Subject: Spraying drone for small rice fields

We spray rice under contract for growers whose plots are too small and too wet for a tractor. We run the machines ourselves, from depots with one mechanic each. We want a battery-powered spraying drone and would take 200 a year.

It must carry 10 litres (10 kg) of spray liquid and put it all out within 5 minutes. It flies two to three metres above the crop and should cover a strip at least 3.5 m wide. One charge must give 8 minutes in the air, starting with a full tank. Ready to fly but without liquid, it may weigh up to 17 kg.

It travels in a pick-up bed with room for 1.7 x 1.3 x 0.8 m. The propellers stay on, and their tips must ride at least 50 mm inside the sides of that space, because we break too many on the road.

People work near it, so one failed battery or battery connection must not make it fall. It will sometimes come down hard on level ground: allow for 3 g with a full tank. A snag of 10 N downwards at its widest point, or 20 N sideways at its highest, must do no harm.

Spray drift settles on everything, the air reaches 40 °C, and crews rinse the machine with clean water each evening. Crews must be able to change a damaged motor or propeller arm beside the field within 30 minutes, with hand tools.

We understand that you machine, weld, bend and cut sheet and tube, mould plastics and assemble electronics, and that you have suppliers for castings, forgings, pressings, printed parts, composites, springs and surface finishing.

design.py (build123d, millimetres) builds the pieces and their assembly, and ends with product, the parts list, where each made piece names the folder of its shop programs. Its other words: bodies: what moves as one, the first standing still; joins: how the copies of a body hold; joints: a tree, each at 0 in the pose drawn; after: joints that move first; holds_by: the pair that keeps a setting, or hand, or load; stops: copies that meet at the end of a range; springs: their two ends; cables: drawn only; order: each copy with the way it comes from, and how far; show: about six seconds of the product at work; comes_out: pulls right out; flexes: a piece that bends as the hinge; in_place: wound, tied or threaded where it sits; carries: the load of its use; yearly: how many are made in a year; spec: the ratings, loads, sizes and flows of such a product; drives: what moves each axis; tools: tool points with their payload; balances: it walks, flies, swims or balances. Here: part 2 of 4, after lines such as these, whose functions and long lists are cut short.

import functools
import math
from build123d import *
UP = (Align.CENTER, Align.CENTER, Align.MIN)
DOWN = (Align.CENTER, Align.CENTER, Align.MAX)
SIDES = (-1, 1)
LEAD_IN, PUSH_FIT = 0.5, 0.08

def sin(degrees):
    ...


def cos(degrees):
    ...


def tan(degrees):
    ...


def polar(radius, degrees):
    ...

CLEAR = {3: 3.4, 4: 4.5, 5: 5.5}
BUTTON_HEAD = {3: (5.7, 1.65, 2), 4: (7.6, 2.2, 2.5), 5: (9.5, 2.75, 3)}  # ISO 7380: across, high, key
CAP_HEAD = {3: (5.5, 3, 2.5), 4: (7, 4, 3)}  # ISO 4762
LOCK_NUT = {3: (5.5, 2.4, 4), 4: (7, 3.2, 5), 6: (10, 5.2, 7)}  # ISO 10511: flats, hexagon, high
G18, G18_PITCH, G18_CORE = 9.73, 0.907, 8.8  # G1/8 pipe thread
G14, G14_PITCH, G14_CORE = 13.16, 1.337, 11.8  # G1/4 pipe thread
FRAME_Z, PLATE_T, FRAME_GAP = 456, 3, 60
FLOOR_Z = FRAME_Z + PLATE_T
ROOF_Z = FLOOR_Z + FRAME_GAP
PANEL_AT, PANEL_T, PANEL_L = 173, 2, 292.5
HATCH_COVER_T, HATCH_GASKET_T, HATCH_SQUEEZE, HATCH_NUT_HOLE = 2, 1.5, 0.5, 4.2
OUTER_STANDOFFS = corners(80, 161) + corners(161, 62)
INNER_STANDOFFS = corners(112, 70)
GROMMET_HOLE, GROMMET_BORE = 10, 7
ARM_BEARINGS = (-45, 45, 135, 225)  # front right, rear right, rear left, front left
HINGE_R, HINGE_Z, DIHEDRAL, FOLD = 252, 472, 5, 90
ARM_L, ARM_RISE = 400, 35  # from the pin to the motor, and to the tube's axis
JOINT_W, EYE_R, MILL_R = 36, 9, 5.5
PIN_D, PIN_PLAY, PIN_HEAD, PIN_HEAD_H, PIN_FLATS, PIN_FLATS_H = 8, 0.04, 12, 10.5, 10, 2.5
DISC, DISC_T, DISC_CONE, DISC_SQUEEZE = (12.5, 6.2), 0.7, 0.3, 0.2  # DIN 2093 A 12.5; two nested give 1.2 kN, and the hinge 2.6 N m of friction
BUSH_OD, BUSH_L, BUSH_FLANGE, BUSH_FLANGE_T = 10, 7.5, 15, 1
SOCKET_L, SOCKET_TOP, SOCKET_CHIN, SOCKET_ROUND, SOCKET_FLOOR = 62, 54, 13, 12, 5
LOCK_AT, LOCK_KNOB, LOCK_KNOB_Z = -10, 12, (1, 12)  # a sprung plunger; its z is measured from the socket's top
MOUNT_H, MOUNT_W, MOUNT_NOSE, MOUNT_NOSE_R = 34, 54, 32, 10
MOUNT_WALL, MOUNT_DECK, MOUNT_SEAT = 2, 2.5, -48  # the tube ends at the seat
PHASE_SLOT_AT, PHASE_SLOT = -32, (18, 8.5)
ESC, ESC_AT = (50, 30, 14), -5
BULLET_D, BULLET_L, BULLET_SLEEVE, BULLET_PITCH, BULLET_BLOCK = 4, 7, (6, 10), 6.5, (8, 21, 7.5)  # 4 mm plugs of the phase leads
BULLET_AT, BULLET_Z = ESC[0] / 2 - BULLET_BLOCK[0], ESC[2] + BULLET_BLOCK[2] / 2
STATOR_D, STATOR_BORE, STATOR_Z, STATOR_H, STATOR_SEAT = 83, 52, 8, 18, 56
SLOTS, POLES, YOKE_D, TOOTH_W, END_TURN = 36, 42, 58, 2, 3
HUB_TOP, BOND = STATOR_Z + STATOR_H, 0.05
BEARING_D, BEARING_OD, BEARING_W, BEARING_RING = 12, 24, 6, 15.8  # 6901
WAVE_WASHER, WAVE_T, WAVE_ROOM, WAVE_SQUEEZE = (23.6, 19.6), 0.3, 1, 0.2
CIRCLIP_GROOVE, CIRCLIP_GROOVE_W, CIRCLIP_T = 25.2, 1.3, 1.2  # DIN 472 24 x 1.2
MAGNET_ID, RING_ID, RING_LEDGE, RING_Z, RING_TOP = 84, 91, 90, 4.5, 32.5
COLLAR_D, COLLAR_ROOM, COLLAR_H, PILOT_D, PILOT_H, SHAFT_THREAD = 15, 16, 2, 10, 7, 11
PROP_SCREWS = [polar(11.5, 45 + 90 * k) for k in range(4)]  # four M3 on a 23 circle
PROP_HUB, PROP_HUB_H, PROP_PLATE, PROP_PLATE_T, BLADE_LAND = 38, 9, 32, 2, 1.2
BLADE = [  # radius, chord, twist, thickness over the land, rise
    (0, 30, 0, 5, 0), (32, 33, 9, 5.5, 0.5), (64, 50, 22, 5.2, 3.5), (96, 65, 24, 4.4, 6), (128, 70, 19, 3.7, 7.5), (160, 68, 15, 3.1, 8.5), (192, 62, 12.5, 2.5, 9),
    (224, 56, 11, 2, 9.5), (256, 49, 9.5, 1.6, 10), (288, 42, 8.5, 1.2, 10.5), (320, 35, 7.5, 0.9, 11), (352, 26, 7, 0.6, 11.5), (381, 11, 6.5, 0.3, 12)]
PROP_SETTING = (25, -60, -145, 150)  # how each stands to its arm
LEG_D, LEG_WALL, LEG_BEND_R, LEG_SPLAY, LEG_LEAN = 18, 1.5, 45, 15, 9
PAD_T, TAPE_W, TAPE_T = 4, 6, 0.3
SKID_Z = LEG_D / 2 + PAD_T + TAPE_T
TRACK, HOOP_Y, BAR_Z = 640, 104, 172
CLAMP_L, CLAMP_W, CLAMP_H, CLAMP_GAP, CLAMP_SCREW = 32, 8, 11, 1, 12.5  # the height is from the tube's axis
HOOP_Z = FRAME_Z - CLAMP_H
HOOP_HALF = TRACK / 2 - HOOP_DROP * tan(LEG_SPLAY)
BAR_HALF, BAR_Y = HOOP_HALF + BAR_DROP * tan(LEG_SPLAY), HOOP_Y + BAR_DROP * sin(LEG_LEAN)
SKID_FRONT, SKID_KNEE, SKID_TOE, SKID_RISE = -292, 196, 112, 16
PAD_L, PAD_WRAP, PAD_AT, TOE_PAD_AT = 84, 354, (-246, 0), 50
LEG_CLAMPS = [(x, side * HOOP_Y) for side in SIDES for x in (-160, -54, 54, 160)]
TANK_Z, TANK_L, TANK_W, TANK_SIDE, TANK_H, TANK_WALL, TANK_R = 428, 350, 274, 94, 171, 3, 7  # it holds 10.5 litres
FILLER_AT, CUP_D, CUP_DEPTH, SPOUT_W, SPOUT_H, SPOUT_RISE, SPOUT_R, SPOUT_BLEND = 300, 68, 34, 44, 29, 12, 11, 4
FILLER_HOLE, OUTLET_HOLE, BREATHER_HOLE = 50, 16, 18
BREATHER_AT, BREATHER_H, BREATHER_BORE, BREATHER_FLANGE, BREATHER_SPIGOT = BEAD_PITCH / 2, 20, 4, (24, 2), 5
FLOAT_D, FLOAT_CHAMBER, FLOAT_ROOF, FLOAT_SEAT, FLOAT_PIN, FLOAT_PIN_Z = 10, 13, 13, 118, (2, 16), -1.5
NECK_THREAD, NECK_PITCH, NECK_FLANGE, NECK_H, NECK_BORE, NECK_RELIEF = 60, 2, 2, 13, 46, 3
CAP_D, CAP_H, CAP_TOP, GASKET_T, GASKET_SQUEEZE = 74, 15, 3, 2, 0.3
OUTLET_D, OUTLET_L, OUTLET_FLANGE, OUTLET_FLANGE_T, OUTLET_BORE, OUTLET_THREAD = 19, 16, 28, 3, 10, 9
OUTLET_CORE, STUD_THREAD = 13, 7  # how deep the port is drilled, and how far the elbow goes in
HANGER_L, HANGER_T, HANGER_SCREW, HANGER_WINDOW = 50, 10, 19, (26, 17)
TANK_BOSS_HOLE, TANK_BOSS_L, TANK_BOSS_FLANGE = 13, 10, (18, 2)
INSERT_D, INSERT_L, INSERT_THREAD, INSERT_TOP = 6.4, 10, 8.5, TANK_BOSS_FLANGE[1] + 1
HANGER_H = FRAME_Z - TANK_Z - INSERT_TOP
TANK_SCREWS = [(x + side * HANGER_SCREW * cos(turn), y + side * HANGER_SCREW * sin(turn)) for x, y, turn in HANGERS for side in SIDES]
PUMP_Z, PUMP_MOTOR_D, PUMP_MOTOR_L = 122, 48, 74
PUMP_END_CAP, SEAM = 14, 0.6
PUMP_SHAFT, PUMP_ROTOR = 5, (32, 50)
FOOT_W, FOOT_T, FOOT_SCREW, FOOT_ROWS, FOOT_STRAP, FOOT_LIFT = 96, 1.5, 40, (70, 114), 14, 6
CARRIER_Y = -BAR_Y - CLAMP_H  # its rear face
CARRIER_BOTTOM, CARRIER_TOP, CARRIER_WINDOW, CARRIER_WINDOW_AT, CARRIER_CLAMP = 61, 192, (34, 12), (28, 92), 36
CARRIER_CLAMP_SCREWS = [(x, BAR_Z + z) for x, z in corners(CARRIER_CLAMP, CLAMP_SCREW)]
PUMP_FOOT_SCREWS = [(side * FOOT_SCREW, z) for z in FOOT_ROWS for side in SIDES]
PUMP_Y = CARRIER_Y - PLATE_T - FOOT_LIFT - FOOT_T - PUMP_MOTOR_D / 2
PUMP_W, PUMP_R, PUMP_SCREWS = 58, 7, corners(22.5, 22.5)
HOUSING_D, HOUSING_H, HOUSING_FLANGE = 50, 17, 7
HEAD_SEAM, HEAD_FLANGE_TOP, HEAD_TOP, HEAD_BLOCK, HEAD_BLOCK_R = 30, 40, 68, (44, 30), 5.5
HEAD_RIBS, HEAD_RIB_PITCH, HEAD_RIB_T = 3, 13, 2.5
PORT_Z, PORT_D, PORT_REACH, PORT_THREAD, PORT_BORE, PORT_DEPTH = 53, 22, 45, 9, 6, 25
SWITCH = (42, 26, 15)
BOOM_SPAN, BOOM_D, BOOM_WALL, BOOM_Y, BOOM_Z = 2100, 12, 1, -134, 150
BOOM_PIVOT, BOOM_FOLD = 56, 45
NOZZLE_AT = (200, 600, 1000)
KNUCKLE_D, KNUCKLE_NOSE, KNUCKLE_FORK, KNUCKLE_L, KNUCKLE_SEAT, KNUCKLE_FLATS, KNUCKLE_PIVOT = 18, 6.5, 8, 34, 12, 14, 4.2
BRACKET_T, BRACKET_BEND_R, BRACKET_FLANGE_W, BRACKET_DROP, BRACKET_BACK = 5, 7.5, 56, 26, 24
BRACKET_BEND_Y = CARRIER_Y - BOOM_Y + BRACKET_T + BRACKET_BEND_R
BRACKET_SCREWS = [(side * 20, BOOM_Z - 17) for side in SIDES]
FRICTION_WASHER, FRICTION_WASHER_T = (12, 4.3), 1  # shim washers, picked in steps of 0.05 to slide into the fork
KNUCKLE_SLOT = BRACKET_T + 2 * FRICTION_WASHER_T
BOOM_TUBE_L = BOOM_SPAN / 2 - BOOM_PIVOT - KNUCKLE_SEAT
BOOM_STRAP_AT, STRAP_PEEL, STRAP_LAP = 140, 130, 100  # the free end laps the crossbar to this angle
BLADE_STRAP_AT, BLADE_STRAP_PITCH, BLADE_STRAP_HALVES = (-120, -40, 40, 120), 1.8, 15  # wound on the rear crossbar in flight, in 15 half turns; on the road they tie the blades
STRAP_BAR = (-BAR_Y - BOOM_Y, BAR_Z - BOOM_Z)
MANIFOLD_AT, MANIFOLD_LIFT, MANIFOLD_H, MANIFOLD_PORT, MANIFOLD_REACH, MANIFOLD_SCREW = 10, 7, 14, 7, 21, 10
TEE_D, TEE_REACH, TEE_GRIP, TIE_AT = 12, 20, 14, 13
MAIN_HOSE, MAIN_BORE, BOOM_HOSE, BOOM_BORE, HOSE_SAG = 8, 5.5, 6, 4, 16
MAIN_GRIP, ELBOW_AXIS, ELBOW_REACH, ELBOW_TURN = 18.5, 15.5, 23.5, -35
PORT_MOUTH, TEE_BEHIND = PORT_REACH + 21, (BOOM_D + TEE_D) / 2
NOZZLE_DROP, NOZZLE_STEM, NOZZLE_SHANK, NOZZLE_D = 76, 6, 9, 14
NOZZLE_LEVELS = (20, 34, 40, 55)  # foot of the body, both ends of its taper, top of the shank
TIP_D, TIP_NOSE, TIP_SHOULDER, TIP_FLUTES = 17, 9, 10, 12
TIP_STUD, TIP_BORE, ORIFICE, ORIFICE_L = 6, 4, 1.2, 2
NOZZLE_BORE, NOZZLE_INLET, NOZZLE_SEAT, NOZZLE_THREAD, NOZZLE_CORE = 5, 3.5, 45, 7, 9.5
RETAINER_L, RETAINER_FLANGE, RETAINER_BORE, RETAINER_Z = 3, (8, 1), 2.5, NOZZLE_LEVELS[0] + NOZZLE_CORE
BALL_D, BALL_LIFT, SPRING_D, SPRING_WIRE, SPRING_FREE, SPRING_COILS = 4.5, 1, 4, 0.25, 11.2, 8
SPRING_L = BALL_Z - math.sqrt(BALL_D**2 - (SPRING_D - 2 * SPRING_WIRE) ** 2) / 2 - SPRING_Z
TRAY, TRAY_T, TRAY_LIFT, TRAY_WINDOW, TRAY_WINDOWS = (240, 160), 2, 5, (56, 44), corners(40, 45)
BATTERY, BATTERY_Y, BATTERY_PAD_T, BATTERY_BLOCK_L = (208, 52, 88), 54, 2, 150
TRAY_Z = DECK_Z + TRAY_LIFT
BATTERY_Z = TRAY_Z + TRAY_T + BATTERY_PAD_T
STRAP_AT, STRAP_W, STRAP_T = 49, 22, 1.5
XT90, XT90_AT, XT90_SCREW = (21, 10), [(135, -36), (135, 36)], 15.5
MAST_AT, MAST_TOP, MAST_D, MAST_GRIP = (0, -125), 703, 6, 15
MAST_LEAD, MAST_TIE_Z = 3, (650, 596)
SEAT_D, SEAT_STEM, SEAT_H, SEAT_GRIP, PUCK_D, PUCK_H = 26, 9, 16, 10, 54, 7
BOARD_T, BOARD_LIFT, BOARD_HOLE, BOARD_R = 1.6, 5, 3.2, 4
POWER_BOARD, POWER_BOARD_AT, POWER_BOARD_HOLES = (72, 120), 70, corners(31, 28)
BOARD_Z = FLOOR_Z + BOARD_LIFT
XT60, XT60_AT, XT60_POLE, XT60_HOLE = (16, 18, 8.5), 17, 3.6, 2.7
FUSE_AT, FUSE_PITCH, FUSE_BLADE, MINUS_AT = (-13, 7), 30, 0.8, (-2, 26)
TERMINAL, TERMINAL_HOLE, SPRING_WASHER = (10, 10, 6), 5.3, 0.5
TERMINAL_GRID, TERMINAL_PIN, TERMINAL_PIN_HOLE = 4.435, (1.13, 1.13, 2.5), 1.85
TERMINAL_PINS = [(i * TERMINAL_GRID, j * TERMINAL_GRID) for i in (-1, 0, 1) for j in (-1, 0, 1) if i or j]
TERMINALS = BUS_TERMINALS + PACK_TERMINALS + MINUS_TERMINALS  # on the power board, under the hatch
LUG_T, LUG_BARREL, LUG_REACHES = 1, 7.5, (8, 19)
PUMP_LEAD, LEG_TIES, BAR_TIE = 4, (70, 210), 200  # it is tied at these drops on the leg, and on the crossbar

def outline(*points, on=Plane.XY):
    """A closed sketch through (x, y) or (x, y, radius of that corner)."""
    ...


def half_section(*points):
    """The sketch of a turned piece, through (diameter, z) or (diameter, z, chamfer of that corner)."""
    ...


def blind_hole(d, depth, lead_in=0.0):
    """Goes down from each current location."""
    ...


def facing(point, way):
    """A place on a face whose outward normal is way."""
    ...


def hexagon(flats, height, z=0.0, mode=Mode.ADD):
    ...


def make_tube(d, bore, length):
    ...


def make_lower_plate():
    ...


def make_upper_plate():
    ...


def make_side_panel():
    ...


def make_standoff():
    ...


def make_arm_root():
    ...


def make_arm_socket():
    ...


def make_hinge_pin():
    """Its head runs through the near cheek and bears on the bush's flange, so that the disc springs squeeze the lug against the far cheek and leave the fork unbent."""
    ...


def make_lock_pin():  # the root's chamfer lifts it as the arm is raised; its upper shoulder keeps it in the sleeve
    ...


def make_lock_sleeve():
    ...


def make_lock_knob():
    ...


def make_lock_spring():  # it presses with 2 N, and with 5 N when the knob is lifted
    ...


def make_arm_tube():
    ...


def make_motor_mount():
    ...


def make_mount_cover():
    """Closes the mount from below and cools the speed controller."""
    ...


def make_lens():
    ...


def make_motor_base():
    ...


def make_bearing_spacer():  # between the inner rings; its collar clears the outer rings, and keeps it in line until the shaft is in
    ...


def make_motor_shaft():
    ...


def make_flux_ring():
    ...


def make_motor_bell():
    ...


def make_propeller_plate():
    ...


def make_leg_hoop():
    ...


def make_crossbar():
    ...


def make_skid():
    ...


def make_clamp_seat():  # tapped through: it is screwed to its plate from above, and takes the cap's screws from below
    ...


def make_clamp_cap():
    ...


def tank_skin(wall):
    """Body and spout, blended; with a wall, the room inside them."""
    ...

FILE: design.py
def make_tank():
    with BuildPart() as tank:
        add(tank_skin(0))
        add(tank_skin(TANK_WALL), mode=Mode.SUBTRACT)
        with Locations(*TANK_SCREWS):
            blind_hole(TANK_BOSS_HOLE, 2 * TANK_WALL)
        with Locations((FILLER_AT, 0)):
            blind_hole(FILLER_HOLE, 2 * TANK_WALL)
        with Locations((BREATHER_AT, 0)):
            blind_hole(BREATHER_HOLE, 2 * TANK_WALL)
        with Locations(facing((0, 0, -TANK_H), (0, 0, -1))):
            blind_hole(OUTLET_HOLE, 2 * TANK_WALL)
    return tank.part


def make_filler_neck():
    """Spin-welded into the cup."""
    spigot, relief = FILLER_HOLE - 0.2, NECK_THREAD - 1.5 * NECK_PITCH
    with BuildPart() as neck:
        revolve(half_section((NECK_BORE, -TANK_WALL), (spigot, -TANK_WALL, LEAD_IN), (spigot, 0), (CUP_D - 4, 0), (CUP_D - 4, NECK_FLANGE), (relief, NECK_FLANGE), (relief, NECK_FLANGE + NECK_RELIEF),
                             (NECK_THREAD, NECK_FLANGE + NECK_RELIEF), (NECK_THREAD, NECK_H, 1.3), (NECK_BORE, NECK_H, LEAD_IN)), Axis.Z)
    return neck.part


def make_tank_breather():
    """Spin-welded into the top. Air passes both ways round a float, which rises into the cone and shuts the vent when liquid reaches it."""
    spigot, (flange, flange_t) = BREATHER_HOLE - 0.2, BREATHER_FLANGE
    throat = FLOAT_ROOF + (FLOAT_CHAMBER - BREATHER_BORE) / 2 / tan(FLOAT_SEAT / 2)
    with BuildPart() as breather:
        revolve(half_section((FLOAT_CHAMBER, -BREATHER_SPIGOT), (spigot, -BREATHER_SPIGOT, LEAD_IN), (spigot, 0), (flange, 0), (flange, flange_t, 0.5), (BREATHER_HOLE, flange_t),
                             (BREATHER_HOLE, BREATHER_H, 0.5), (BREATHER_BORE, BREATHER_H), (BREATHER_BORE, throat), (FLOAT_CHAMBER, FLOAT_ROOF)), Axis.Z)
        with Locations(facing((0, 0, FLOAT_PIN_Z), (0, 1, 0))):
            Hole(FLOAT_PIN[0] / 2)
    return breather.part


def make_filler_cap():
    roof, relief = CAP_H - CAP_TOP, NECK_THREAD + 0.5
    with BuildPart() as cap:
        revolve(half_section((NECK_THREAD, 0, 0.5), (CAP_D, 0, 0.8), (CAP_D, CAP_H, 1.5), (0, CAP_H), (0, roof), (relief, roof), (relief, roof - NECK_RELIEF), (NECK_THREAD, roof - NECK_RELIEF)), Axis.Z)
    return cap.part


def make_cap_gasket():  # it snaps in behind the cap's thread
    return make_tube(NECK_THREAD + 0.4, NECK_BORE, GASKET_T)


def make_tank_outlet():
    """Spin-welded into the sump."""
    spigot = OUTLET_HOLE - 0.2
    with BuildPart() as outlet:
        revolve(half_section((OUTLET_BORE, TANK_WALL), (spigot, TANK_WALL, LEAD_IN), (spigot, 0), (OUTLET_FLANGE, 0), (OUTLET_FLANGE, -OUTLET_FLANGE_T, 1), (OUTLET_D, -OUTLET_FLANGE_T),
                             (OUTLET_D, -OUTLET_L, 0.5), (OUTLET_BORE, -OUTLET_L)), Axis.Z)
        with Locations(facing((0, 0, -OUTLET_L), (0, 0, -1))):
            blind_hole(G14, OUTLET_THREAD)  # G1/4
            blind_hole(G14_CORE, OUTLET_CORE)
    return outlet.part


def make_tank_hanger():
    with BuildPart() as hanger:
        with BuildSketch(Plane.XZ):
            Rectangle(HANGER_L, HANGER_H)
            RectangleRounded(*HANGER_WINDOW, MILL_R, mode=Mode.SUBTRACT)
        extrude(amount=HANGER_T / 2, both=True)
        with GridLocations(2 * HANGER_SCREW, 0, 2, 1):
            Hole(CLEAR[4] / 2)
    return hanger.part


# Pump carrier and boom


def make_pump_carrier():
    """Its y is the height above the ground."""
    with BuildPart() as carrier:
        with BuildSketch():
            with Locations((0, (CARRIER_BOTTOM + CARRIER_TOP) / 2)):
                RectangleRounded(FOOT_W, CARRIER_TOP - CARRIER_BOTTOM, 7)
            with Locations(*[(side * CARRIER_WINDOW_AT[0], CARRIER_WINDOW_AT[1]) for side in SIDES]):
                SlotOverall(*CARRIER_WINDOW, rotation=90, mode=Mode.SUBTRACT)
        extrude(amount=PLATE_T)
        with Locations(*PUMP_FOOT_SCREWS, *BRACKET_SCREWS):
            Hole(CLEAR[4] / 2)
        with Locations(*CARRIER_CLAMP_SCREWS):
            Hole(CLEAR[3] / 2)
    return carrier.part


def bracket_leaf():
    """Seen from above, with the boom's axis on y = 0. The knuckles' slots meet the flanks of the ears at both ends of their swing."""
    ear = [(KNUCKLE_FORK, -KNUCKLE_FORK, 1), (KNUCKLE_FORK, -2), polar(KNUCKLE_FORK - 0.5, BOOM_FOLD / 4), polar(KNUCKLE_FORK - 0.5, 3 * BOOM_FOLD / 4)]
    for along in (2, KNUCKLE_FORK):
        ear.append((KNUCKLE_FORK * cos(BOOM_FOLD) - along * sin(BOOM_FOLD), KNUCKLE_FORK * sin(BOOM_FOLD) + along * cos(BOOM_FOLD)))
    right = [(BRACKET_FLANGE_W / 2, BRACKET_BEND_Y), (BRACKET_FLANGE_W / 2, -KNUCKLE_FORK, 2), *[(BOOM_PIVOT + p[0], *p[1:]) for p in ear], (BRACKET_FLANGE_W / 2, BRACKET_BACK, 5)]
    return outline(*right, *[(-p[0], *p[1:]) for p in right[::-1]])


def make_boom_bracket():
    front, top = CARRIER_Y - BOOM_Y, BRACKET_T / 2
    with BuildPart() as bracket:
        extrude(bracket_leaf(), top, both=True)
        flange = outline((BRACKET_BEND_Y + 1, top), (front, top, BRACKET_BEND_R + BRACKET_T), (front, -BRACKET_DROP), (front + BRACKET_T, -BRACKET_DROP),
                         (front + BRACKET_T, -top, BRACKET_BEND_R), (BRACKET_BEND_Y + 1, -top), on=Plane.YZ)
        extrude(flange, BRACKET_FLANGE_W / 2, both=True)
        with GridLocations(2 * BOOM_PIVOT, 0, 2, 1):
            Hole(KNUCKLE_PIVOT / 2)
        with Locations((MANIFOLD_SCREW, MANIFOLD_AT)):
            Hole(CLEAR[3] / 2)
        with Locations(*[facing((x, front, z - BOOM_Z), (0, -1, 0)) for x, z in BRACKET_SCREWS]):
            blind_hole(CLEAR[4], BRACKET_T)
    return bracket.part


def make_boom_knuckle():
    """Its z runs out along the boom from the pivot, which lies along y."""
    with BuildPart() as knuckle:
        revolve(half_section((0, -KNUCKLE_NOSE), (KNUCKLE_D, -KNUCKLE_NOSE, 1.5), (KNUCKLE_D, KNUCKLE_L, 0.8), (0, KNUCKLE_L)), Axis.Z)
        with Locations((0, 0, KNUCKLE_L)):
            blind_hole(BOOM_D + 0.1, KNUCKLE_L - KNUCKLE_SEAT, 0.3)
        Box(KNUCKLE_D, KNUCKLE_SLOT, 2 * KNUCKLE_FORK, mode=Mode.SUBTRACT)
        with GridLocations(0, KNUCKLE_FLATS + 4, 1, 2):
            Box(KNUCKLE_D, 4, 2 * KNUCKLE_FORK, mode=Mode.SUBTRACT)
        with Locations(Plane.XZ):
            Hole(KNUCKLE_PIVOT / 2)
    return knuckle.part


def make_boom_tube():
    return make_tube(BOOM_D, BOOM_D - 2 * BOOM_WALL, BOOM_TUBE_L)


def make_nozzle_body():
    """It holds the anti-drip valve above the tip's G1/8 thread."""
    foot, low, high, shank = NOZZLE_LEVELS
    top = NOZZLE_DROP - TEE_REACH + TEE_GRIP
    with BuildPart() as body:
        revolve(half_section((NOZZLE_BORE, foot), (NOZZLE_D, foot, 0.3), (NOZZLE_D, low), (NOZZLE_SHANK, high), (NOZZLE_SHANK, shank, 0.5), (NOZZLE_STEM, shank), (NOZZLE_STEM, top, LEAD_IN),
                             (NOZZLE_INLET, top), (NOZZLE_INLET, NOZZLE_SEAT), (NOZZLE_BORE, NOZZLE_SEAT)), Axis.Z)
        with Locations(facing((0, 0, foot), (0, 0, -1))):
            blind_hole(G18, NOZZLE_THREAD)  # G1/8
            blind_hole(G18_CORE, NOZZLE_CORE)
    return body.part


def make_valve_retainer():  # seats the spring, so that the valve stays in and shut when the tip is taken off
    d, (flange, flange_t) = NOZZLE_BORE + PUSH_FIT, RETAINER_FLANGE
    with BuildPart() as retainer:
        revolve(half_section((RETAINER_BORE, -flange_t), (flange, -flange_t), (flange, 0), (d, 0), (d, RETAINER_L, 0.3), (RETAINER_BORE, RETAINER_L)), Axis.Z)
    return retainer.part


def make_nozzle_spring():  # opens at 0.13 bar, four times the tank's head
    return make_tube(SPRING_D, SPRING_D - 2 * SPRING_WIRE, SPRING_L)


# Bought parts


@functools.cache
def make_button_screw(d, length):
    across, high, key = BUTTON_HEAD[d]
    with BuildPart() as screw:
        with BuildSketch(Plane.XZ):
            with BuildLine():
                Polyline((0.6 * key, high), (0, high), (0, -length), (0.38 * d, -length), (d / 2, 0.12 * d - length), (d / 2, 0), (across / 2, 0), (across / 2, 0.15 * high))
                RadiusArc((0.6 * key, high), (across / 2, 0.15 * high), d)
            make_face()
        revolve(axis=Axis.Z)
        hexagon(key, -0.6 * high, high, Mode.SUBTRACT)
    return screw.part


@functools.cache
def make_cap_screw(d, length):
    across, high, key = CAP_HEAD[d]
    with BuildPart() as screw:
        revolve(half_section((0, high), (across, high, 0.1 * d), (across, 0), (d, 0), (d, -length, 0.12 * d), (0, -length)), Axis.Z)
        hexagon(key, -0.55 * high, high, Mode.SUBTRACT)
    return screw.part


@functools.cache
def make_lock_nut(d):
    flats, high, over_all = LOCK_NUT[d]
    with BuildPart() as nut:
        hexagon(flats, high)
        Cylinder(0.45 * flats, over_all, align=UP)
        Hole(d / 2)
    return nut.part


def make_dowel(d, length):
    with BuildPart() as dowel:
        revolve(half_section((0, 0), (d, 0, 0.2), (d, length, 0.2), (0, length)), Axis.Z)
    return dowel.part


def make_hatch_nut():  # its knurled shank cuts into the laminate, from below
    with BuildPart() as nut:
        revolve(half_section((3, -1.5), (5.6, -1.5), (5.6, 0), (HATCH_NUT_HOLE + PUSH_FIT, 0), (HATCH_NUT_HOLE + PUSH_FIT, 1.5, 0.2), (3, 1.5)), Axis.Z)
    return nut.part


def make_disc_spring():  # as sold; the nut draws it flatter
    with BuildPart() as disc:
        revolve(half_section((DISC[0], 0), (DISC[0], DISC_T), (DISC[1], DISC_T + DISC_CONE), (DISC[1], DISC_CONE)), Axis.Z)
    return disc.part


def make_wave_washer():
    """Three waves, which press the lower bearing's outer ring up."""
    rise = (WAVE_ROOM + WAVE_SQUEEZE - WAVE_T) / 2
    rims = [Edge.make_spline([(*polar(d / 2, turn), rise * (1 + cos(3 * turn))) for turn in range(0, 360, 10)], periodic=True) for d in WAVE_WASHER[::-1]]
    with BuildPart() as washer:
        extrude(Face.make_surface_from_curves(*rims), WAVE_T, dir=(0, 0, 1))
    return washer.part


def make_bore_circlip():
    outer = CIRCLIP_GROOVE / 2
    with BuildPart() as ring:
        with BuildSketch():
            Circle(outer)
            with Locations((0, -0.5)):
                Circle(outer - 2.1, mode=Mode.SUBTRACT)  # the ring thins toward its lugs
            with PolarLocations(outer - 2.4, 2, start_angle=-116, angular_range=104):
                Circle(2)
                Circle(1, mode=Mode.SUBTRACT)
            Rectangle(5.2, 2 * outer, align=(Align.CENTER, Align.MAX), mode=Mode.SUBTRACT)
        extrude(amount=CIRCLIP_T)
    return ring.part


def make_flanged_bush():
    with BuildPart() as bush:
        end = BUSH_FLANGE_T - BUSH_L
        revolve(half_section((PIN_D + 0.04, BUSH_FLANGE_T), (BUSH_FLANGE, BUSH_FLANGE_T), (BUSH_FLANGE, 0), (BUSH_OD, 0), (BUSH_OD, end, 0.3), (PIN_D + 0.04, end)), Axis.Z)
    return bush.part


def make_outer_ring(d, inner_ring, width):
    """With its balls, and seals that lie a little below the faces."""
    seal = d - 0.4 * (d - inner_ring)
    with BuildPart() as ring:
        revolve(half_section((inner_ring + 0.1, 0.3), (seal, 0.3), (seal, 0), (d, 0, 0.3), (d, width, 0.3), (seal, width), (seal, width - 0.3), (inner_ring + 0.1, width - 0.3)), Axis.Z)
    return ring.part


def blade_stations(hand):
    """From tip to tip: x, the two edges (y, z) at the middle of their land, thickness, and where along the chord it is greatest. hand 1 turns anticlockwise."""
    for end, (radius, chord, twist, thick, rise) in [(-1, row) for row in BLADE[:0:-1]] + [(1, row) for row in BLADE]:
        way, level = end * hand, PROP_HUB_H / 4 + rise
        y, z = polar(chord / 2, twist)
        yield end * radius, (-y, level - way * z), (y, level + way * z), thick, 0.5 + 0.15 * way * min(radius / BLADE[2][0], 1)


@functools.cache
def propeller_blank(hand):
    """Both blades are one loft through the hub."""
    with BuildPart() as blank:
        for x, first, second, thick, crest in blade_stations(hand):
            def along(share, lift):
                return first[0] + share * (second[0] - first[0]), first[1] + share * (second[1] - first[1]) + lift
            land = BLADE_LAND / 2
            with BuildSketch(Plane.YZ.offset(x)):
                with BuildLine():
                    Spline(along(0, land), along(0.4 * crest, land + 0.75 * thick), along(crest, land + thick), along(0.6 + 0.4 * crest, land + 0.65 * thick), along(1, land))
                    Polyline(along(1, land), along(1, -land), along(0, -land), along(0, land))
                make_face()
        loft()
        Cone(PROP_HUB / 2, PROP_HUB / 2 - 0.25, PROP_HUB_H, align=UP)
    return blank.part


def make_propeller(hand):
    with BuildPart() as propeller:
        add(propeller_blank(hand))
        Hole(PILOT_D / 2)
        with Locations(*PROP_SCREWS):
            Hole(CLEAR[3] / 2)
    return propeller.part


def make_anticlockwise_propeller():
    return make_propeller(1)


def make_clockwise_propeller():
    return make_propeller(-1)


def make_stator_core():
    with BuildPart() as core:
        with BuildSketch(Plane.XY.offset(STATOR_Z)):
            Circle(STATOR_D / 2)
            Circle(STATOR_D / 2 - 1, mode=Mode.SUBTRACT)
            with PolarLocations(STATOR_D / 2, SLOTS, start_angle=180 / SLOTS):
                Rectangle(4, 1.6, mode=Mode.SUBTRACT)  # slot openings between the tooth tips
            with PolarLocations((STATOR_D + YOKE_D - 2) / 4, SLOTS):
                Rectangle((STATOR_D - YOKE_D) / 2, TOOTH_W)
            Circle(YOKE_D / 2)
            Circle(STATOR_BORE / 2, mode=Mode.SUBTRACT)
        extrude(amount=STATOR_H)
    return core.part


def make_winding():
    inner, outer = YOKE_D / 2 + 1, STATOR_D / 2 - 1.5
    with BuildPart() as coil:
        with BuildSketch(Plane.YZ.offset(inner)):
            with Locations((0, STATOR_Z + STATOR_H / 2)):
                SlotOverall(STATOR_H + 2 * END_TURN, 5, rotation=90)
                Rectangle(TOOTH_W, STATOR_H, mode=Mode.SUBTRACT)
        extrude(amount=outer - inner)
    with BuildPart() as winding:
        with PolarLocations(0, SLOTS):
            add(coil.part)
        with BuildSketch(Plane.XY.offset(STATOR_Z - END_TURN + 0.5)):  # the links from coil to coil
            Circle(inner + 4)
            Circle(inner + 0.5, mode=Mode.SUBTRACT)
        extrude(amount=1.5)
    return winding.part


def make_magnet_ring():
    with BuildPart() as ring:
        with BuildSketch(Plane.XY.offset(STATOR_Z)):
            Circle((RING_ID - BOND) / 2)
            Circle(MAGNET_ID / 2, mode=Mode.SUBTRACT)
            with PolarLocations(MAGNET_ID / 2, POLES):
                Rectangle(5.6, 1.6, mode=Mode.SUBTRACT)
        extrude(amount=STATOR_H)
    return ring.part


def make_case(length, width, height, radius=2.0):
    with BuildPart() as case:
        Box(length, width, height, align=UP)
        fillet(case.edges().filter_by(Axis.Z), radius)
        chamfer(case.faces().sort_by(Axis.Z)[-1].edges(), 0.6)
    return case.part


def make_speed_controller():
    with BuildPart() as controller:
        add(make_case(*ESC))
        with Locations(facing((ESC[0] / 2, 0, ESC[2] - 4), (1, 0, 0))):
            Cylinder(2.5, 4, align=UP)  # its lamp shines through the lens
        with Locations((BULLET_AT + BULLET_BLOCK[0] / 2, 0, BULLET_Z)):
            Box(*BULLET_BLOCK)
        with Locations(*[facing((BULLET_AT, j * BULLET_PITCH, BULLET_Z), (-1, 0, 0)) for j in (-1, 0, 1)]):
            blind_hole(BULLET_D, BULLET_L + 0.5)
    return controller.part


def make_phase_plug():  # its sprung fingers are drawn as a plain pin
    (sleeve, length), pin = BULLET_SLEEVE, BULLET_D + 0.01
    with BuildPart() as plug:
        revolve(half_section((0, -BULLET_L), (pin, -BULLET_L, LEAD_IN), (pin, 0), (sleeve, 0), (sleeve, length, 0.5), (0, length)), Axis.Z)
    return plug.part


def make_status_lamp():
    with BuildPart() as lamp:
        add(make_case(18, 18, 18))
        with Locations((0, 0, 22)):
            Sphere(7)
    return lamp.part


def make_antenna():
    with BuildPart() as antenna:
        Cylinder(PUCK_D / 2, PUCK_H, align=UP)
        fillet(antenna.faces().sort_by(Axis.Z)[-1].edges(), 3)
    return antenna.part


def make_battery_cells():
    """Twelve pouches, between end pads."""
    length, width, height = BATTERY[0], BATTERY[1] - 1, BATTERY[2] - 1
    with BuildPart() as cells:
        with BuildSketch(Plane.YZ):
            with Locations((0, BATTERY[2] / 2)):
                RectangleRounded(width, height, 4.5)
        extrude(amount=length / 2, both=True)
        chamfer(cells.faces().filter_by(Axis.X).edges(), 2)
    return cells.part


def make_battery_sleeve():
    """Shrunk on, and over the cells' ends."""
    with BuildPart() as sleeve:
        with BuildSketch(Plane.YZ):
            with Locations((0, BATTERY[2] / 2)):
                RectangleRounded(*BATTERY[1:], 5)
        extrude(amount=BATTERY[0] / 2 - 0.3, both=True)
        chamfer(sleeve.faces().filter_by(Axis.X).edges(), 1.5)
        add(make_battery_cells(), mode=Mode.SUBTRACT)
    return sleeve.part


def make_strap():
    """Round both packs and the tray; z = 0 is the tray's underside."""
    half, top = TRAY[1] / 2, BATTERY_Z + BATTERY[2] - TRAY_Z
    with BuildPart() as strap:
        for t, mode in ((STRAP_T, Mode.ADD), (0, Mode.SUBTRACT)):
            extrude(outline((-half - t, -t, t), (half + t, -t, t), (half + t, top + t, 5 + t), (-half - t, top + t, 5 + t), on=Plane.YZ), STRAP_W / 2, both=True, mode=mode)
    return strap.part


def strap_loop(bar_r):
    """The line of a strap round a circle on the crossbar's axis and round the boom. The origin is on the boom's axis; x is the product's y."""
    with BuildSketch() as loop:
        for lift, mode in ((STRAP_T, Mode.ADD), (0, Mode.SUBTRACT)):
            with BuildSketch(mode=mode):
                Circle(BOOM_D / 2 + lift)
                with Locations(STRAP_BAR):
                    Circle(bar_r + lift)
                make_hull()
    return loop.sketch


def make_boom_strap():
    """One turn round the crossbar, and down to the boom's underside."""
    with BuildPart() as strap:
        with BuildSketch():
            add(strap_loop(LEG_D / 2))
            Polygon((0, -BOOM_D), (0, 0), STRAP_BAR, (-2 * LEG_D, STRAP_BAR[1]), (-2 * LEG_D, -BOOM_D), align=None, mode=Mode.INTERSECT)
            with Locations(STRAP_BAR):
                Circle(LEG_D / 2 + STRAP_T)
                Circle(LEG_D / 2, mode=Mode.SUBTRACT)
        extrude(amount=STRAP_W / 2, both=True)
    return strap.part


def make_boom_strap_end():
    """The same strap from there on: up behind the boom and onto its first turn, where hook holds loop."""
    lap = Vector(STRAP_BAR) + Vector(polar(LEG_D, STRAP_LAP))
    with BuildPart() as end:
        with BuildSketch():
            add(strap_loop(LEG_D / 2 + STRAP_T))
            Polygon((0, -BOOM_D), (BOOM_D, -BOOM_D), (BOOM_D, lap.Y), lap, STRAP_BAR, (0, 0), align=None, mode=Mode.INTERSECT)
        extrude(amount=STRAP_W / 2, both=True)
    return end.part


def make_blade_strap():
    """Rolled up on the crossbar, in half turns about two centres."""
    inner, outer = [], []
    for k in range(BLADE_STRAP_HALVES):
        centre, side = k % 2 * BLADE_STRAP_PITCH / 2, 1 - 2 * (k % 2)
        for arcs, lift in ((inner, 0), (outer, STRAP_T)):
            r = side * ((LEG_D + k * BLADE_STRAP_PITCH) / 2 + lift)
            arcs.append([(centre + r, 0), (centre, r), (centre - r, 0)])
    with BuildPart() as strap:
        with BuildSketch():
            with BuildLine():
                for arc in inner:
                    ThreePointArc(*arc)
                Line(inner[-1][2], outer[-1][2])
                for arc in outer[::-1]:
                    ThreePointArc(*arc[::-1])
                Line(outer[0][0], inner[0][0])
            make_face()
        extrude(amount=STRAP_W / 2, both=True)
    return strap.part


def make_strap_buckle():
    with BuildPart() as buckle:
        with BuildSketch(Plane.XZ.offset(TRAY[1] / 2 + STRAP_T)):
            with Locations((0, 10)):
                RectangleRounded(STRAP_W + 6, 18, 3)
                Rectangle(STRAP_W, 4, mode=Mode.SUBTRACT)
        extrude(amount=3)
    return buckle.part


def make_battery_socket():
    with BuildPart() as socket:
        with BuildSketch():
            RectangleRounded(XT90[1] + 4, 2 * XT90_SCREW + 8, 3)
        extrude(amount=3)
        with BuildSketch(Plane.XY.offset(3)):
            RectangleRounded(XT90[1], XT90[0], 1.5)
        extrude(amount=-18)
        with Locations((0, 0, 3)):
            Box(XT90[1] - 2, XT90[0] - 2, 10, align=DOWN, mode=Mode.SUBTRACT)
        with GridLocations(0, 2 * XT90_SCREW, 1, 2):
            Hole(3.2 / 2)
    return socket.part


def make_battery_plug():
    with BuildPart() as plug:
        add(make_case(XT90[1], XT90[0], 20, 1.5))
        Box(XT90[1] - 2 + PUSH_FIT / 2, XT90[0] - 2, 9, align=DOWN)
    return plug.part


def make_arm_socket_plug(plug):
    """XT60 pair, lying down; they meet on y = 0, with the plug on +y."""
    (width, length, height), nose = XT60, 7 + (PUSH_FIT / 4 if plug else 0)
    with BuildPart() as half:
        Box(width, length / 2 if plug else length, height, align=(Align.CENTER, Align.MIN if plug else Align.MAX, Align.MIN))
        with BuildSketch(Plane.XZ):  # two cut corners key it
            Polygon((-nose, 1), (nose - 2, 1), (nose, 3), (nose, height - 3), (nose - 2, height - 1), (-nose, height - 1), align=None)
        extrude(amount=8, dir=(0, -1, 0), mode=Mode.ADD if plug else Mode.SUBTRACT)
    return half.part


def make_grommet(blind=False):
    with BuildPart() as grommet:
        rim = GROMMET_HOLE + 4
        revolve(half_section((GROMMET_BORE, -1.5), (rim, -1.5, 0.7), (rim, 0), (GROMMET_HOLE, 0), (GROMMET_HOLE, PLATE_T), (rim, PLATE_T), (rim, PLATE_T + 1.5, 0.7), (GROMMET_BORE, PLATE_T + 1.5)), Axis.Z)
        if blind:
            with Locations((0, 0, PLATE_T + 1.5)):
                Cylinder(GROMMET_BORE / 2, 1, align=DOWN)
    return grommet.part


def make_phase_bush():
    """Lines the slot under the motor; its flange lies below z = 0."""
    with BuildPart() as bush:
        for wider, amount in ((0.4, MOUNT_DECK), (2, -1)):
            with BuildSketch():
                SlotOverall(PHASE_SLOT[0] + wider, PHASE_SLOT[1] + wider, rotation=90)
                SlotOverall(PHASE_SLOT[0] - 2, PHASE_SLOT[1] - 2, rotation=90, mode=Mode.SUBTRACT)
            extrude(amount=amount)
    return bush.part


def make_skid_pad():
    """Foam tape, wrapped round the skid."""
    with BuildPart() as pad:
        with BuildSketch(Plane.XZ):
            with Locations(((LEG_D + PAD_T) / 2, 0)):
                Rectangle(PAD_T, PAD_L)
        revolve(axis=Axis.Z, revolution_arc=PAD_WRAP)
    return pad.part


def make_tube_plug():  # its three ribs are sold oversize and bend over in the tube; drawn as fitted
    bore = LEG_D - 2 * LEG_WALL
    with BuildPart() as plug:
        revolve(half_section((0, 5), (LEG_D, 5, 2), (LEG_D, 0), (bore - 1.6, 0), (bore - 1.6, -12, 0.5), (11, -12), (11, 2), (0, 2)), Axis.Z)
        with Locations(*[(0, 0, -z) for z in (4, 7, 10)]):
            add(make_tube(bore + PUSH_FIT, bore - 2, 0.8))
    return plug.part


def make_lead_tie(tube, lead):
    """Round a tube, and a lead on its +x side."""
    with BuildPart() as tie:
        for lift, mode in ((1, Mode.ADD), (0, Mode.SUBTRACT)):
            with BuildSketch():
                Circle(tube / 2 + lift)
                with Locations(((tube + lead) / 2, 0)):
                    Circle(lead / 2 + lift)
                make_hull()
            extrude(amount=1.25, both=True, mode=mode)
        with Locations((0, tube / 2)):
            Box(5, 3.6, 4.7, align=(Align.CENTER, Align.MIN, Align.CENTER))
    return tie.part


def make_board_terminal():
    with BuildPart() as terminal:
        Box(*TERMINAL, align=UP)
        Hole(5 / 2)
        with Locations(*TERMINAL_PINS):
            Box(*TERMINAL_PIN, align=DOWN)
    return terminal.part


def make_main_fuse():
    """Bolt-down MIDI fuse."""
    with BuildPart() as fuse:
        with BuildSketch():
            RectangleRounded(12, FUSE_PITCH + 11, 2)
            with GridLocations(0, FUSE_PITCH, 1, 2):
                Circle(TERMINAL_HOLE / 2, mode=Mode.SUBTRACT)
        extrude(amount=FUSE_BLADE)
        with Locations((0, 0, FUSE_BLADE / 2)):
            Box(12, 16, 8)
    return fuse.part


def make_ring_lug():
    with BuildPart() as lug:
        with BuildSketch():
            Circle(5)
            Rectangle(LUG_REACHES[0] + 1, 6, align=(Align.MIN, Align.CENTER))
            Circle(TERMINAL_HOLE / 2, mode=Mode.SUBTRACT)
        extrude(amount=LUG_T)
        with Locations(facing((LUG_REACHES[0], 0, LUG_BARREL / 2 - LUG_T), (1, 0, 0))):
            Cylinder(LUG_BARREL / 2, LUG_REACHES[1] - LUG_REACHES[0], align=UP)
    return lug.part


def make_tank_boss():
    """Spin-welded into the tank's top. It is blind, so that the tank stays tight."""
    spigot, (flange, flange_t), floor = TANK_BOSS_HOLE - 0.2, TANK_BOSS_FLANGE, INSERT_TOP - INSERT_L
    with BuildPart() as boss:
        revolve(half_section((0, -TANK_BOSS_L), (spigot, -TANK_BOSS_L, 1), (spigot, 0), (flange, 0), (flange, flange_t, 0.5), (INSERT_D, flange_t), (INSERT_D, floor), (0, floor)), Axis.Z)
    return boss.part


def make_tank_insert():  # it comes moulded into the boss; its knurl and grooves are left out
    with BuildPart() as insert:
        with Locations((0, 0, INSERT_TOP)):
            Cylinder(INSERT_D / 2, INSERT_L, align=DOWN)
            blind_hole(4, INSERT_THREAD)
    return insert.part


def make_strainer():
    """Its collar lies under z = 0, shut in by the elbow; it comes out from below."""
    collar, body, bore, top = G14_CORE - 0.2, OUTLET_BORE - 0.3, OUTLET_BORE - 2, 28
    foot, floor = STUD_THREAD - OUTLET_CORE + 0.3, OUTLET_L - OUTLET_CORE + TANK_WALL
    with BuildPart() as strainer:
        revolve(half_section((bore, foot), (collar, foot), (collar, 0), (body, 0), (body, top, 1), (0, top), (0, top - 1.5), (bore, top - 1.5)), Axis.Z)
        with Locations((0, 0, floor)), PolarLocations(bore / 2, 8):
            Box(3, 1.5, top - floor - 2, align=UP, mode=Mode.SUBTRACT)  # the gauze behind these windows is left out
    return strainer.part


def make_ball(d):
    with BuildPart() as ball:
        Sphere(d / 2)
    return ball.part


def make_nozzle_tip():  # its swirl core is left out
    face = NOZZLE_LEVELS[0]
    with BuildPart() as tip:
        revolve(half_section((ORIFICE, 0), (TIP_NOSE, 0, 0.8), (TIP_NOSE, TIP_SHOULDER / 2), (TIP_D, TIP_SHOULDER), (TIP_D, face, 1), (G18, face), (G18, face + TIP_STUD, 0.5),
                             (TIP_BORE, face + TIP_STUD), (TIP_BORE, ORIFICE_L), (ORIFICE, ORIFICE_L)), Axis.Z)
        with PolarLocations(TIP_D / 2 + 0.6, TIP_FLUTES):
            Cylinder(1.2, face, align=UP, mode=Mode.SUBTRACT)
    return tip.part


def make_pump_motor():
    """With its end cap, and two foot straps welded to its can on +y."""
    seam = PUMP_END_CAP - PUMP_MOTOR_L
    with BuildPart() as motor:
        revolve(half_section((0, 0), (PUMP_MOTOR_D, 0), (PUMP_MOTOR_D, seam + SEAM), (PUMP_MOTOR_D - 2 * SEAM, seam), (PUMP_MOTOR_D, seam - SEAM), (PUMP_MOTOR_D, -PUMP_MOTOR_L), (0, -PUMP_MOTOR_L)), Axis.Z)
        fillet(motor.edges().group_by(Axis.Z)[0], 3)
        with Locations(*[facing((0, PUMP_MOTOR_D / 2 - 1, z - PUMP_Z), (0, 1, 0)) for z in FOOT_ROWS]):
            Box(PUMP_MOTOR_D / 4, PUMP_MOTOR_D / 4, 1, align=UP)
        with BuildSketch(Plane.XZ.offset(-PUMP_MOTOR_D / 2)):
            with Locations(*[(0, z - PUMP_Z) for z in FOOT_ROWS]):
                SlotOverall(FOOT_W, FOOT_STRAP)
                with GridLocations(2 * FOOT_SCREW, 0, 2, 1):
                    Circle(CLEAR[4] / 2, mode=Mode.SUBTRACT)
        extrude(amount=-FOOT_T)
        blind_hole(PUMP_SHAFT + 0.04, PUMP_MOTOR_L - 4)
        with Locations((0, 0, -PUMP_MOTOR_L / 2)):
            Cylinder(PUMP_ROTOR[0] / 2 + 0.5, PUMP_ROTOR[1] + 0.4, mode=Mode.SUBTRACT)  # the room between its magnets
    return motor.part


def make_pump_armature():
    with BuildPart() as armature:
        with Locations((0, 0, -PUMP_MOTOR_L / 2)):
            Cylinder(PUMP_SHAFT / 2, PUMP_MOTOR_L - 9)
            Cylinder(PUMP_ROTOR[0] / 2, PUMP_ROTOR[1])
    return armature.part


def pump_flange(z):
    with BuildSketch(Plane.XY.offset(z)) as sketch:
        RectangleRounded(PUMP_W, PUMP_W, PUMP_R)
    return sketch.sketch

def make_pump_housing():
    """With the four screws that hold the head on."""
    with BuildPart() as housing:
        Cylinder(HOUSING_D / 2, HOUSING_H, align=UP)
        extrude(pump_flange(HOUSING_H), -HOUSING_FLANGE)
        with Locations(*[(x, y, HEAD_FLANGE_TOP) for x, y in PUMP_SCREWS]):
            add(make_cap_screw(4, HEAD_FLANGE_TOP - HOUSING_H + HOUSING_FLANGE / 2))
    return housing.part


def make_pump_head():
    """Liquid comes in on +x and leaves on -x."""
    with BuildPart() as head:
        for foot, top in ((HOUSING_H, HEAD_SEAM), (HEAD_SEAM, HEAD_FLANGE_TOP)):  # valve plate and cover, with a seam between them
            with BuildPart():
                layer = extrude(pump_flange(foot), top - foot)
                chamfer(layer.faces().filter_by(Axis.Z).edges(), SEAM)
        with BuildSketch(Plane.XY.offset(HEAD_FLANGE_TOP)):
            Rectangle(PUMP_W - 2 * SEAM, HEAD_BLOCK[1])
        extrude(amount=PORT_Z + PORT_D / 2 + 1 - HEAD_FLANGE_TOP)
        with BuildSketch(Plane.XY.offset(HEAD_FLANGE_TOP)):
            RectangleRounded(*HEAD_BLOCK, HEAD_BLOCK_R)
        extrude(amount=HEAD_TOP - HEAD_FLANGE_TOP)
        with Locations(facing((0, 0, PORT_Z), (1, 0, 0))):
            Cylinder(PORT_D / 2, 2 * PORT_REACH)
        toe, heel, crest = PUMP_W / 2 - 2, HEAD_BLOCK[1] / 2 + 2, HEAD_TOP - 4
        for k in range(HEAD_RIBS):
            rib = outline((-toe, HEAD_FLANGE_TOP), (toe, HEAD_FLANGE_TOP), (heel, crest), (-heel, crest), on=Plane.YZ.offset((k - (HEAD_RIBS - 1) / 2) * HEAD_RIB_PITCH))
            extrude(rib, HEAD_RIB_T / 2, both=True)
        with Locations(*[facing((side * PORT_REACH, 0, PORT_Z), (side, 0, 0)) for side in SIDES]):
            blind_hole(G14, PORT_THREAD)  # G1/4
            blind_hole(PORT_BORE, PORT_DEPTH)
        with Locations(*PUMP_SCREWS):
            Hole(CLEAR[4] / 2)
    return head.part


def make_pressure_switch():
    return make_case(*SWITCH, 5)


def make_push_in_fitting():
    with BuildPart() as fitting:
        revolve(half_section((MAIN_BORE, -STUD_THREAD), (G14, -STUD_THREAD, 0.5), (G14, 0), (13.8, 0), (13.8, 18.5, 0.6), (12, 18.5), (12, 21), (MAIN_HOSE, 21), (MAIN_HOSE, 2.5), (MAIN_BORE, 2.5)), Axis.Z)
        with BuildSketch():
            RegularPolygon(8.5, 6, major_radius=False)
            Circle(5, mode=Mode.SUBTRACT)
        extrude(amount=5)
    return fitting.part


def make_elbow_stud():
    with BuildPart() as stud:
        hexagon(16, 5.5)
        revolve(half_section((0, -STUD_THREAD), (G14, -STUD_THREAD, 0.8), (G14, 0), (7.6, 0), (7.6, 9.5), (0, 9.5)), Axis.Z)
        Hole(MAIN_BORE / 2)
    return stud.part


def make_elbow_body():
    with BuildPart() as body:
        with Locations((0, 0, 5.5)):
            Cylinder(7.5, ELBOW_AXIS - 5.5, align=UP)
        with Locations(Location((0, 0, ELBOW_AXIS), (0, 90, 0))):
            Cylinder(7.5, ELBOW_REACH - 2.5, align=UP)
            Cylinder(6, ELBOW_REACH, align=UP)  # its release collar
            Sphere(7.5)
            Cylinder(MAIN_BORE / 2, ELBOW_REACH, align=UP, mode=Mode.SUBTRACT)
        with Locations(facing((0, 0, 5.5), (0, 0, -1))):
            blind_hole(7.6, 4)
            blind_hole(MAIN_BORE, ELBOW_AXIS - 3.5)
        with Locations(facing((ELBOW_REACH, 0, ELBOW_AXIS), (1, 0, 0))):
            blind_hole(MAIN_HOSE, MAIN_GRIP, LEAD_IN)
    return body.part


def make_tee():
    with BuildPart() as tee:
        mouths = [facing(Vector(way) * TEE_REACH, way) for way in ((1, 0, 0), (-1, 0, 0), (0, 0, -1))]
        with Locations(mouths[0]):
            Cylinder(TEE_D / 2, 2 * TEE_REACH, align=DOWN)
        with Locations(mouths[2]):
            Cylinder(TEE_D / 2 - 0.3, TEE_REACH, align=DOWN)
        with Locations(mouths[0]):
            blind_hole(BOOM_BORE, 2 * TEE_REACH)
        with Locations(mouths[2]):
            blind_hole(BOOM_BORE - 0.5, TEE_REACH)
        with Locations(*mouths):
            blind_hole(BOOM_HOSE, TEE_GRIP, LEAD_IN)
    return tee.part


def make_blanking_plug():
    with BuildPart() as plug:
        revolve(half_section((0, -TEE_GRIP), (BOOM_HOSE, -TEE_GRIP, LEAD_IN), (BOOM_HOSE, 2), (9, 2), (9, 16, 1), (0, 16)), Axis.Z)
    return plug.part


def make_manifold():
    """A push-in Y: one hose comes in on -x, two leave on +x."""
    half = MANIFOLD_PORT + TEE_D / 2
    with BuildPart() as manifold:
        extrude(outline((-MANIFOLD_REACH, -7), (-10, -7, 3), (-4, -half, 3), (MANIFOLD_REACH, -half), (MANIFOLD_REACH, half), (-4, half, 3), (-10, 7, 3), (-MANIFOLD_REACH, 7)), MANIFOLD_H / 2, both=True)
        with Locations(facing((-MANIFOLD_REACH, 0, 0), (-1, 0, 0))):
            blind_hole(MAIN_HOSE, MAIN_GRIP, LEAD_IN)
            blind_hole(MAIN_BORE, MANIFOLD_REACH + 2)
        with Locations(*[facing((MANIFOLD_REACH, side * MANIFOLD_PORT, 0), (1, 0, 0)) for side in SIDES]):
            blind_hole(BOOM_HOSE, TEE_GRIP, LEAD_IN)
            blind_hole(BOOM_BORE, MANIFOLD_REACH - 1)
        with Locations((2, 0, 0)):
            Box(4, 2 * MANIFOLD_PORT, 4.5, mode=Mode.SUBTRACT)
        with Locations((MANIFOLD_SCREW, 0)):
            Hole(3.2 / 2)
    return manifold.part


def make_cable_tie():
    """Round the boom, at the origin, and the tee behind it."""
    with BuildPart() as tie:
        with BuildSketch(Plane.YZ):
            with Locations((TEE_BEHIND / 2, 0)):
                SlotCenterToCenter(TEE_BEHIND, BOOM_D + 2)
                SlotCenterToCenter(TEE_BEHIND, BOOM_D, mode=Mode.SUBTRACT)
        extrude(amount=1.25, both=True)
        with Locations((0, TEE_BEHIND / 2, BOOM_D / 2)):
            Box(4.7, 5, 3.6, align=UP)
    return tie.part


def make_hose(d, bore, grip, start, start_way, bends, end, end_way):
    """From the mouth of one fitting to the mouth of the next; it goes grip deep into each."""
    start, end, start_way, end_way = Vector(start), Vector(end), Vector(start_way), Vector(end_way)
    with BuildPart() as hose:
        with BuildLine() as path:
            Line(start - start_way * grip, start + start_way * 2)
            Spline(start + start_way * 2, *bends, end - end_way * 2, tangents=(start_way, end_way))
            Line(end - end_way * 2, end + end_way * grip)
        with BuildSketch(Plane(start - start_way * grip, z_dir=start_way)):
            Circle(d / 2)
            Circle(bore / 2, mode=Mode.SUBTRACT)
        sweep(path=path.wire())
    return hose.part


def make_suction_hose():
    mouth, way = (ELBOW * Pos(ELBOW_REACH, 0, ELBOW_AXIS)).position, (*polar(1, ELBOW_TURN), 0)
    return make_hose(MAIN_HOSE, MAIN_BORE, MAIN_GRIP, mouth, way, [(115, -80, 230), (165, -125, 210), (140, -185, 180), (125, -190, 175)], (PORT_MOUTH, PUMP_Y, PUMP_Z + PORT_Z), (-1, 0, 0))


def make_delivery_hose():
    """It loops before the boom and comes back over it, under the crossbar, so that the boom folds away freely."""
    loop = [(-113, -209, 162), (-168, -228, 120), (-180, -202, 103), (-168, -157, 122), (-129, -150, 148), (-100, -137, 162), (-63, -126, 169)]
    return make_hose(MAIN_HOSE, MAIN_BORE, MAIN_GRIP, (-PORT_MOUTH, PUMP_Y, PUMP_Z + PORT_Z), (-1, 0, 0), loop, (MANIFOLD * Pos(-MANIFOLD_REACH, 0, 0)).position, (1, 0, 0))


def make_boom_hose():
    pitch = NOZZLE_AT[1] - NOZZLE_AT[0]
    return make_hose(BOOM_HOSE, BOOM_BORE, TEE_GRIP, (TEE_REACH, 0, 0), (1, 0, 0), [(pitch / 2, 0, -HOSE_SAG)], (pitch - TEE_REACH, 0, 0), (1, 0, 0))


# Where things stand
FLIP = Rot(180, 0, 0)
ROOTS = [Rot(0, 0, bearing) * Pos(HINGE_R, 0, HINGE_Z) for bearing in ARM_BEARINGS]
ARMS = [root * Rot(0, -DIHEDRAL, 0) for root in ROOTS]
MOUNTS = [arm * Pos(ARM_L, 0, ARM_RISE) for arm in ARMS]
MOTORS = [mount * Pos(0, 0, MOUNT_H / 2) for mount in MOUNTS]
ROTORS = [motor * Rot(0, 0, setting) for motor, setting in zip(MOTORS, PROP_SETTING)]
LOCKS = [arm * Pos(LOCK_AT, 0, SOCKET_TOP) for arm in ARMS]
PHASE_PLUGS = [mount * facing((ESC_AT + BULLET_AT, j * BULLET_PITCH, BULLET_Z - MOUNT_H / 2), (-1, 0, 0)) for mount in MOUNTS for j in (-1, 0, 1)]
BLACK, RED = (0, 3), (1, 2)
HOOPS = [Rot(0, 0, turn) * Pos(0, -HOOP_Y, HOOP_Z) * Rot(-LEG_LEAN, 0, 0) for turn in (0, 180)]
SKIDS = [Pos(side * TRACK / 2, 0, SKID_Z) * Rot(0, 0, 90) for side in SIDES]
TOES = [skid * Pos(SKID_KNEE, 0, 0) * Rot(0, 90 - SKID_RISE, 0) for skid in SKIDS]
PADS = [place * Rot(0, 0, 180) for skid, toe in zip(SKIDS, TOES) for place in (*[skid * Pos(at, 0, 0) * Rot(0, 90, 0) for at in PAD_AT], toe * Pos(0, 0, TOE_PAD_AT))]
TANK = Pos(0, 0, TANK_Z)
FILLER, BREATHER = TANK * Pos(FILLER_AT, 0, 0), TANK * Pos(BREATHER_AT, 0, 0)
ELBOW = TANK * Pos(0, 0, -TANK_H - OUTLET_L) * Rot(0, 0, ELBOW_TURN) * FLIP
CARRIER = Plane.XZ.offset(-CARRIER_Y).location
CLAMPS = [place * Rot(0, 0, 90) for place in (*[Pos(x, y, HOOP_Z) for x, y in LEG_CLAMPS], *[CARRIER * Pos(side * CARRIER_CLAMP, BAR_Z, -CLAMP_H) for side in SIDES])]
PUMP = Pos(0, PUMP_Y, PUMP_Z)
BOOM = Pos(0, BOOM_Y, BOOM_Z)
MANIFOLD = BOOM * Pos(0, MANIFOLD_AT, BRACKET_T / 2 + MANIFOLD_LIFT + MANIFOLD_H / 2)
KNUCKLES = [BOOM * Plane((side * BOOM_PIVOT, 0, 0), x_dir=(0, side, 0), z_dir=(side, 0, 0)).location for side in SIDES]
TEES = [BOOM * Pos(side * at, TEE_BEHIND, 0) for side in SIDES for at in NOZZLE_AT]
NOZZLES = [tee * Pos(0, 0, -NOZZLE_DROP) for tee in TEES]
XT60S = [Pos(POWER_BOARD_AT + x * XT60_AT, y * POWER_BOARD[1] / 2, BOARD_Z + BOARD_T) * Rot(0, 0, 90 - 90 * y) for x, y in ((1, -1), (1, 1), (-1, 1), (-1, -1))]
BALANCE_PLUGS = [Pos(152, -BATTERY_Y - 16, 594) * Rot(0, 50, 0), Pos(150, BATTERY_Y + 16, 578) * Rot(0, 170, 0)]
LEAD_TIES = [*[HOOPS[1] * Pos(-HOOP_HALF - drop * tan(LEG_SPLAY), 0, -drop) * Rot(0, LEG_SPLAY, 0) * FLIP for drop in LEG_TIES],
             Plane((BAR_TIE, -BAR_Y, BAR_Z), x_dir=(0, 0, 1), z_dir=(-1, 0, 0)).location]
MAST_TIES = [Pos(*MAST_AT, z) * Rot(0, 0, -90) * FLIP for z in MAST_TIE_Z]
TERMINAL_TOPS = [Pos(POWER_BOARD_AT + x, y, BOARD_Z + BOARD_T + TERMINAL[2]) for x, y in TERMINALS]
BOOM_STRAPS = [Plane.YZ.shift_origin((0, BOOM_Y, BOOM_Z)).offset(side * BOOM_STRAP_AT).location for side in SIDES]
LUGS = [*[top * Pos(0, 0, FUSE_BLADE) for top in TERMINAL_TOPS[2:4]], *TERMINAL_TOPS[4:]]  # both plus leads, then both minus leads
TERMINAL_STACKS = [*[top * Pos(0, 0, FUSE_BLADE) for top in TERMINAL_TOPS[:2]], *[lug * Pos(0, 0, LUG_T) for lug in LUGS]]
STANDOFFS = OUTER_STANDOFFS + INNER_STANDOFFS
XT90_SCREWS = [(x, y + side * XT90_SCREW) for x, y in XT90_AT for side in SIDES]

if __name__ == "__main__":
    root, socket, mount, cover, lens, arm_tube = make_arm_root(), make_arm_socket(), make_motor_mount(), make_mount_cover(), make_lens(), make_arm_tube()
    hinge_pin, disc_spring, bush, controller, phase_plug = make_hinge_pin(), make_disc_spring(), make_flanged_bush(), make_speed_controller(), make_phase_plug()
    lock_pin, lock_sleeve, lock_knob, lock_spring = make_lock_pin(), make_lock_sleeve(), make_lock_knob(), make_lock_spring()
    base, core, winding, spacer, circlip = make_motor_base(), make_stator_core(), make_winding(), make_bearing_spacer(), make_bore_circlip()
    inner_ring, outer_ring, wave_washer = make_tube(BEARING_RING, BEARING_D, BEARING_W), make_outer_ring(BEARING_OD, BEARING_RING, BEARING_W), make_wave_washer()
    shaft, shaft_washer, bell, flux_ring, magnets = make_motor_shaft(), make_tube(15, 5.3, 1), make_motor_bell(), make_flux_ring(), make_magnet_ring()
    anticlockwise, clockwise, propeller_plate = make_anticlockwise_propeller(), make_clockwise_propeller(), make_propeller_plate()
    panel, standoff, grommet, board_spacer, tray_spacer = make_side_panel(), make_standoff(), make_grommet(), make_tube(6, 3.2, BOARD_LIFT), make_tube(6, 3.2, TRAY_LIFT)
    hoop, crossbar, skid, pad, tube_plug = make_leg_hoop(), make_crossbar(), make_skid(), make_skid_pad(), make_tube_plug()
    clamp_seat, clamp_cap, blind_grommet, hatch_nut = make_clamp_seat(), make_clamp_cap(), make_grommet(blind=True), make_hatch_nut()
    tape = make_tube(LEG_D + 2 * (PAD_T + TAPE_T), LEG_D + 2 * PAD_T, TAPE_W)
    hanger, tank_boss, insert, foot_spacer = make_tank_hanger(), make_tank_boss(), make_tank_insert(), make_tube(8, 4.3, FOOT_LIFT)
    fitting, knuckle, boom_tube, friction_washer = make_push_in_fitting(), make_boom_knuckle(), make_boom_tube(), make_tube(*FRICTION_WASHER, FRICTION_WASHER_T)
    tee, tie, boom_hose, blanking_plug = make_tee(), make_cable_tie(), make_boom_hose(), make_blanking_plug()
    boom_strap, boom_strap_end = make_boom_strap(), make_boom_strap_end()
    blade_strap = make_blade_strap()
    nozzle_body, nozzle_tip, nozzle_spring, ball, retainer = make_nozzle_body(), make_nozzle_tip(), make_nozzle_spring(), make_ball(BALL_D), make_valve_retainer()
    cells, sleeve, strap, buckle, battery_socket, battery_plug = make_battery_cells(), make_battery_sleeve(), make_strap(), make_strap_buckle(), make_battery_socket(), make_battery_plug()
    power_socket, power_plug, balance_plug = make_arm_socket_plug(False), make_arm_socket_plug(True), make_case(7, 19, 12, 1)
    phase_bush, lead_tie, mast_tie = make_phase_bush(), make_lead_tie(LEG_D, PUMP_LEAD), make_lead_tie(MAST_D, MAST_LEAD)
    terminal, lug, spring_washer, fuse = make_board_terminal(), make_ring_lug(), make_tube(10, 5.3, SPRING_WASHER), make_main_fuse()
    near_side, far_side = Rot(90, 0, 0), Rot(-90, 0, 0)  # a screw's head on -y, and on +y

    assembly = Compound(children=[
        Pos(0, 0, FRAME_Z) * make_lower_plate(),  # Lower plate-1
        Pos(0, 0, ROOF_Z) * make_upper_plate(),  # Upper plate-1
        *[Rot(0, 0, 90 * k) * Pos(0, PANEL_T / 2 - PANEL_AT, FLOOR_Z + FRAME_GAP / 2) * near_side * panel for k in range(4)],  # Side panel
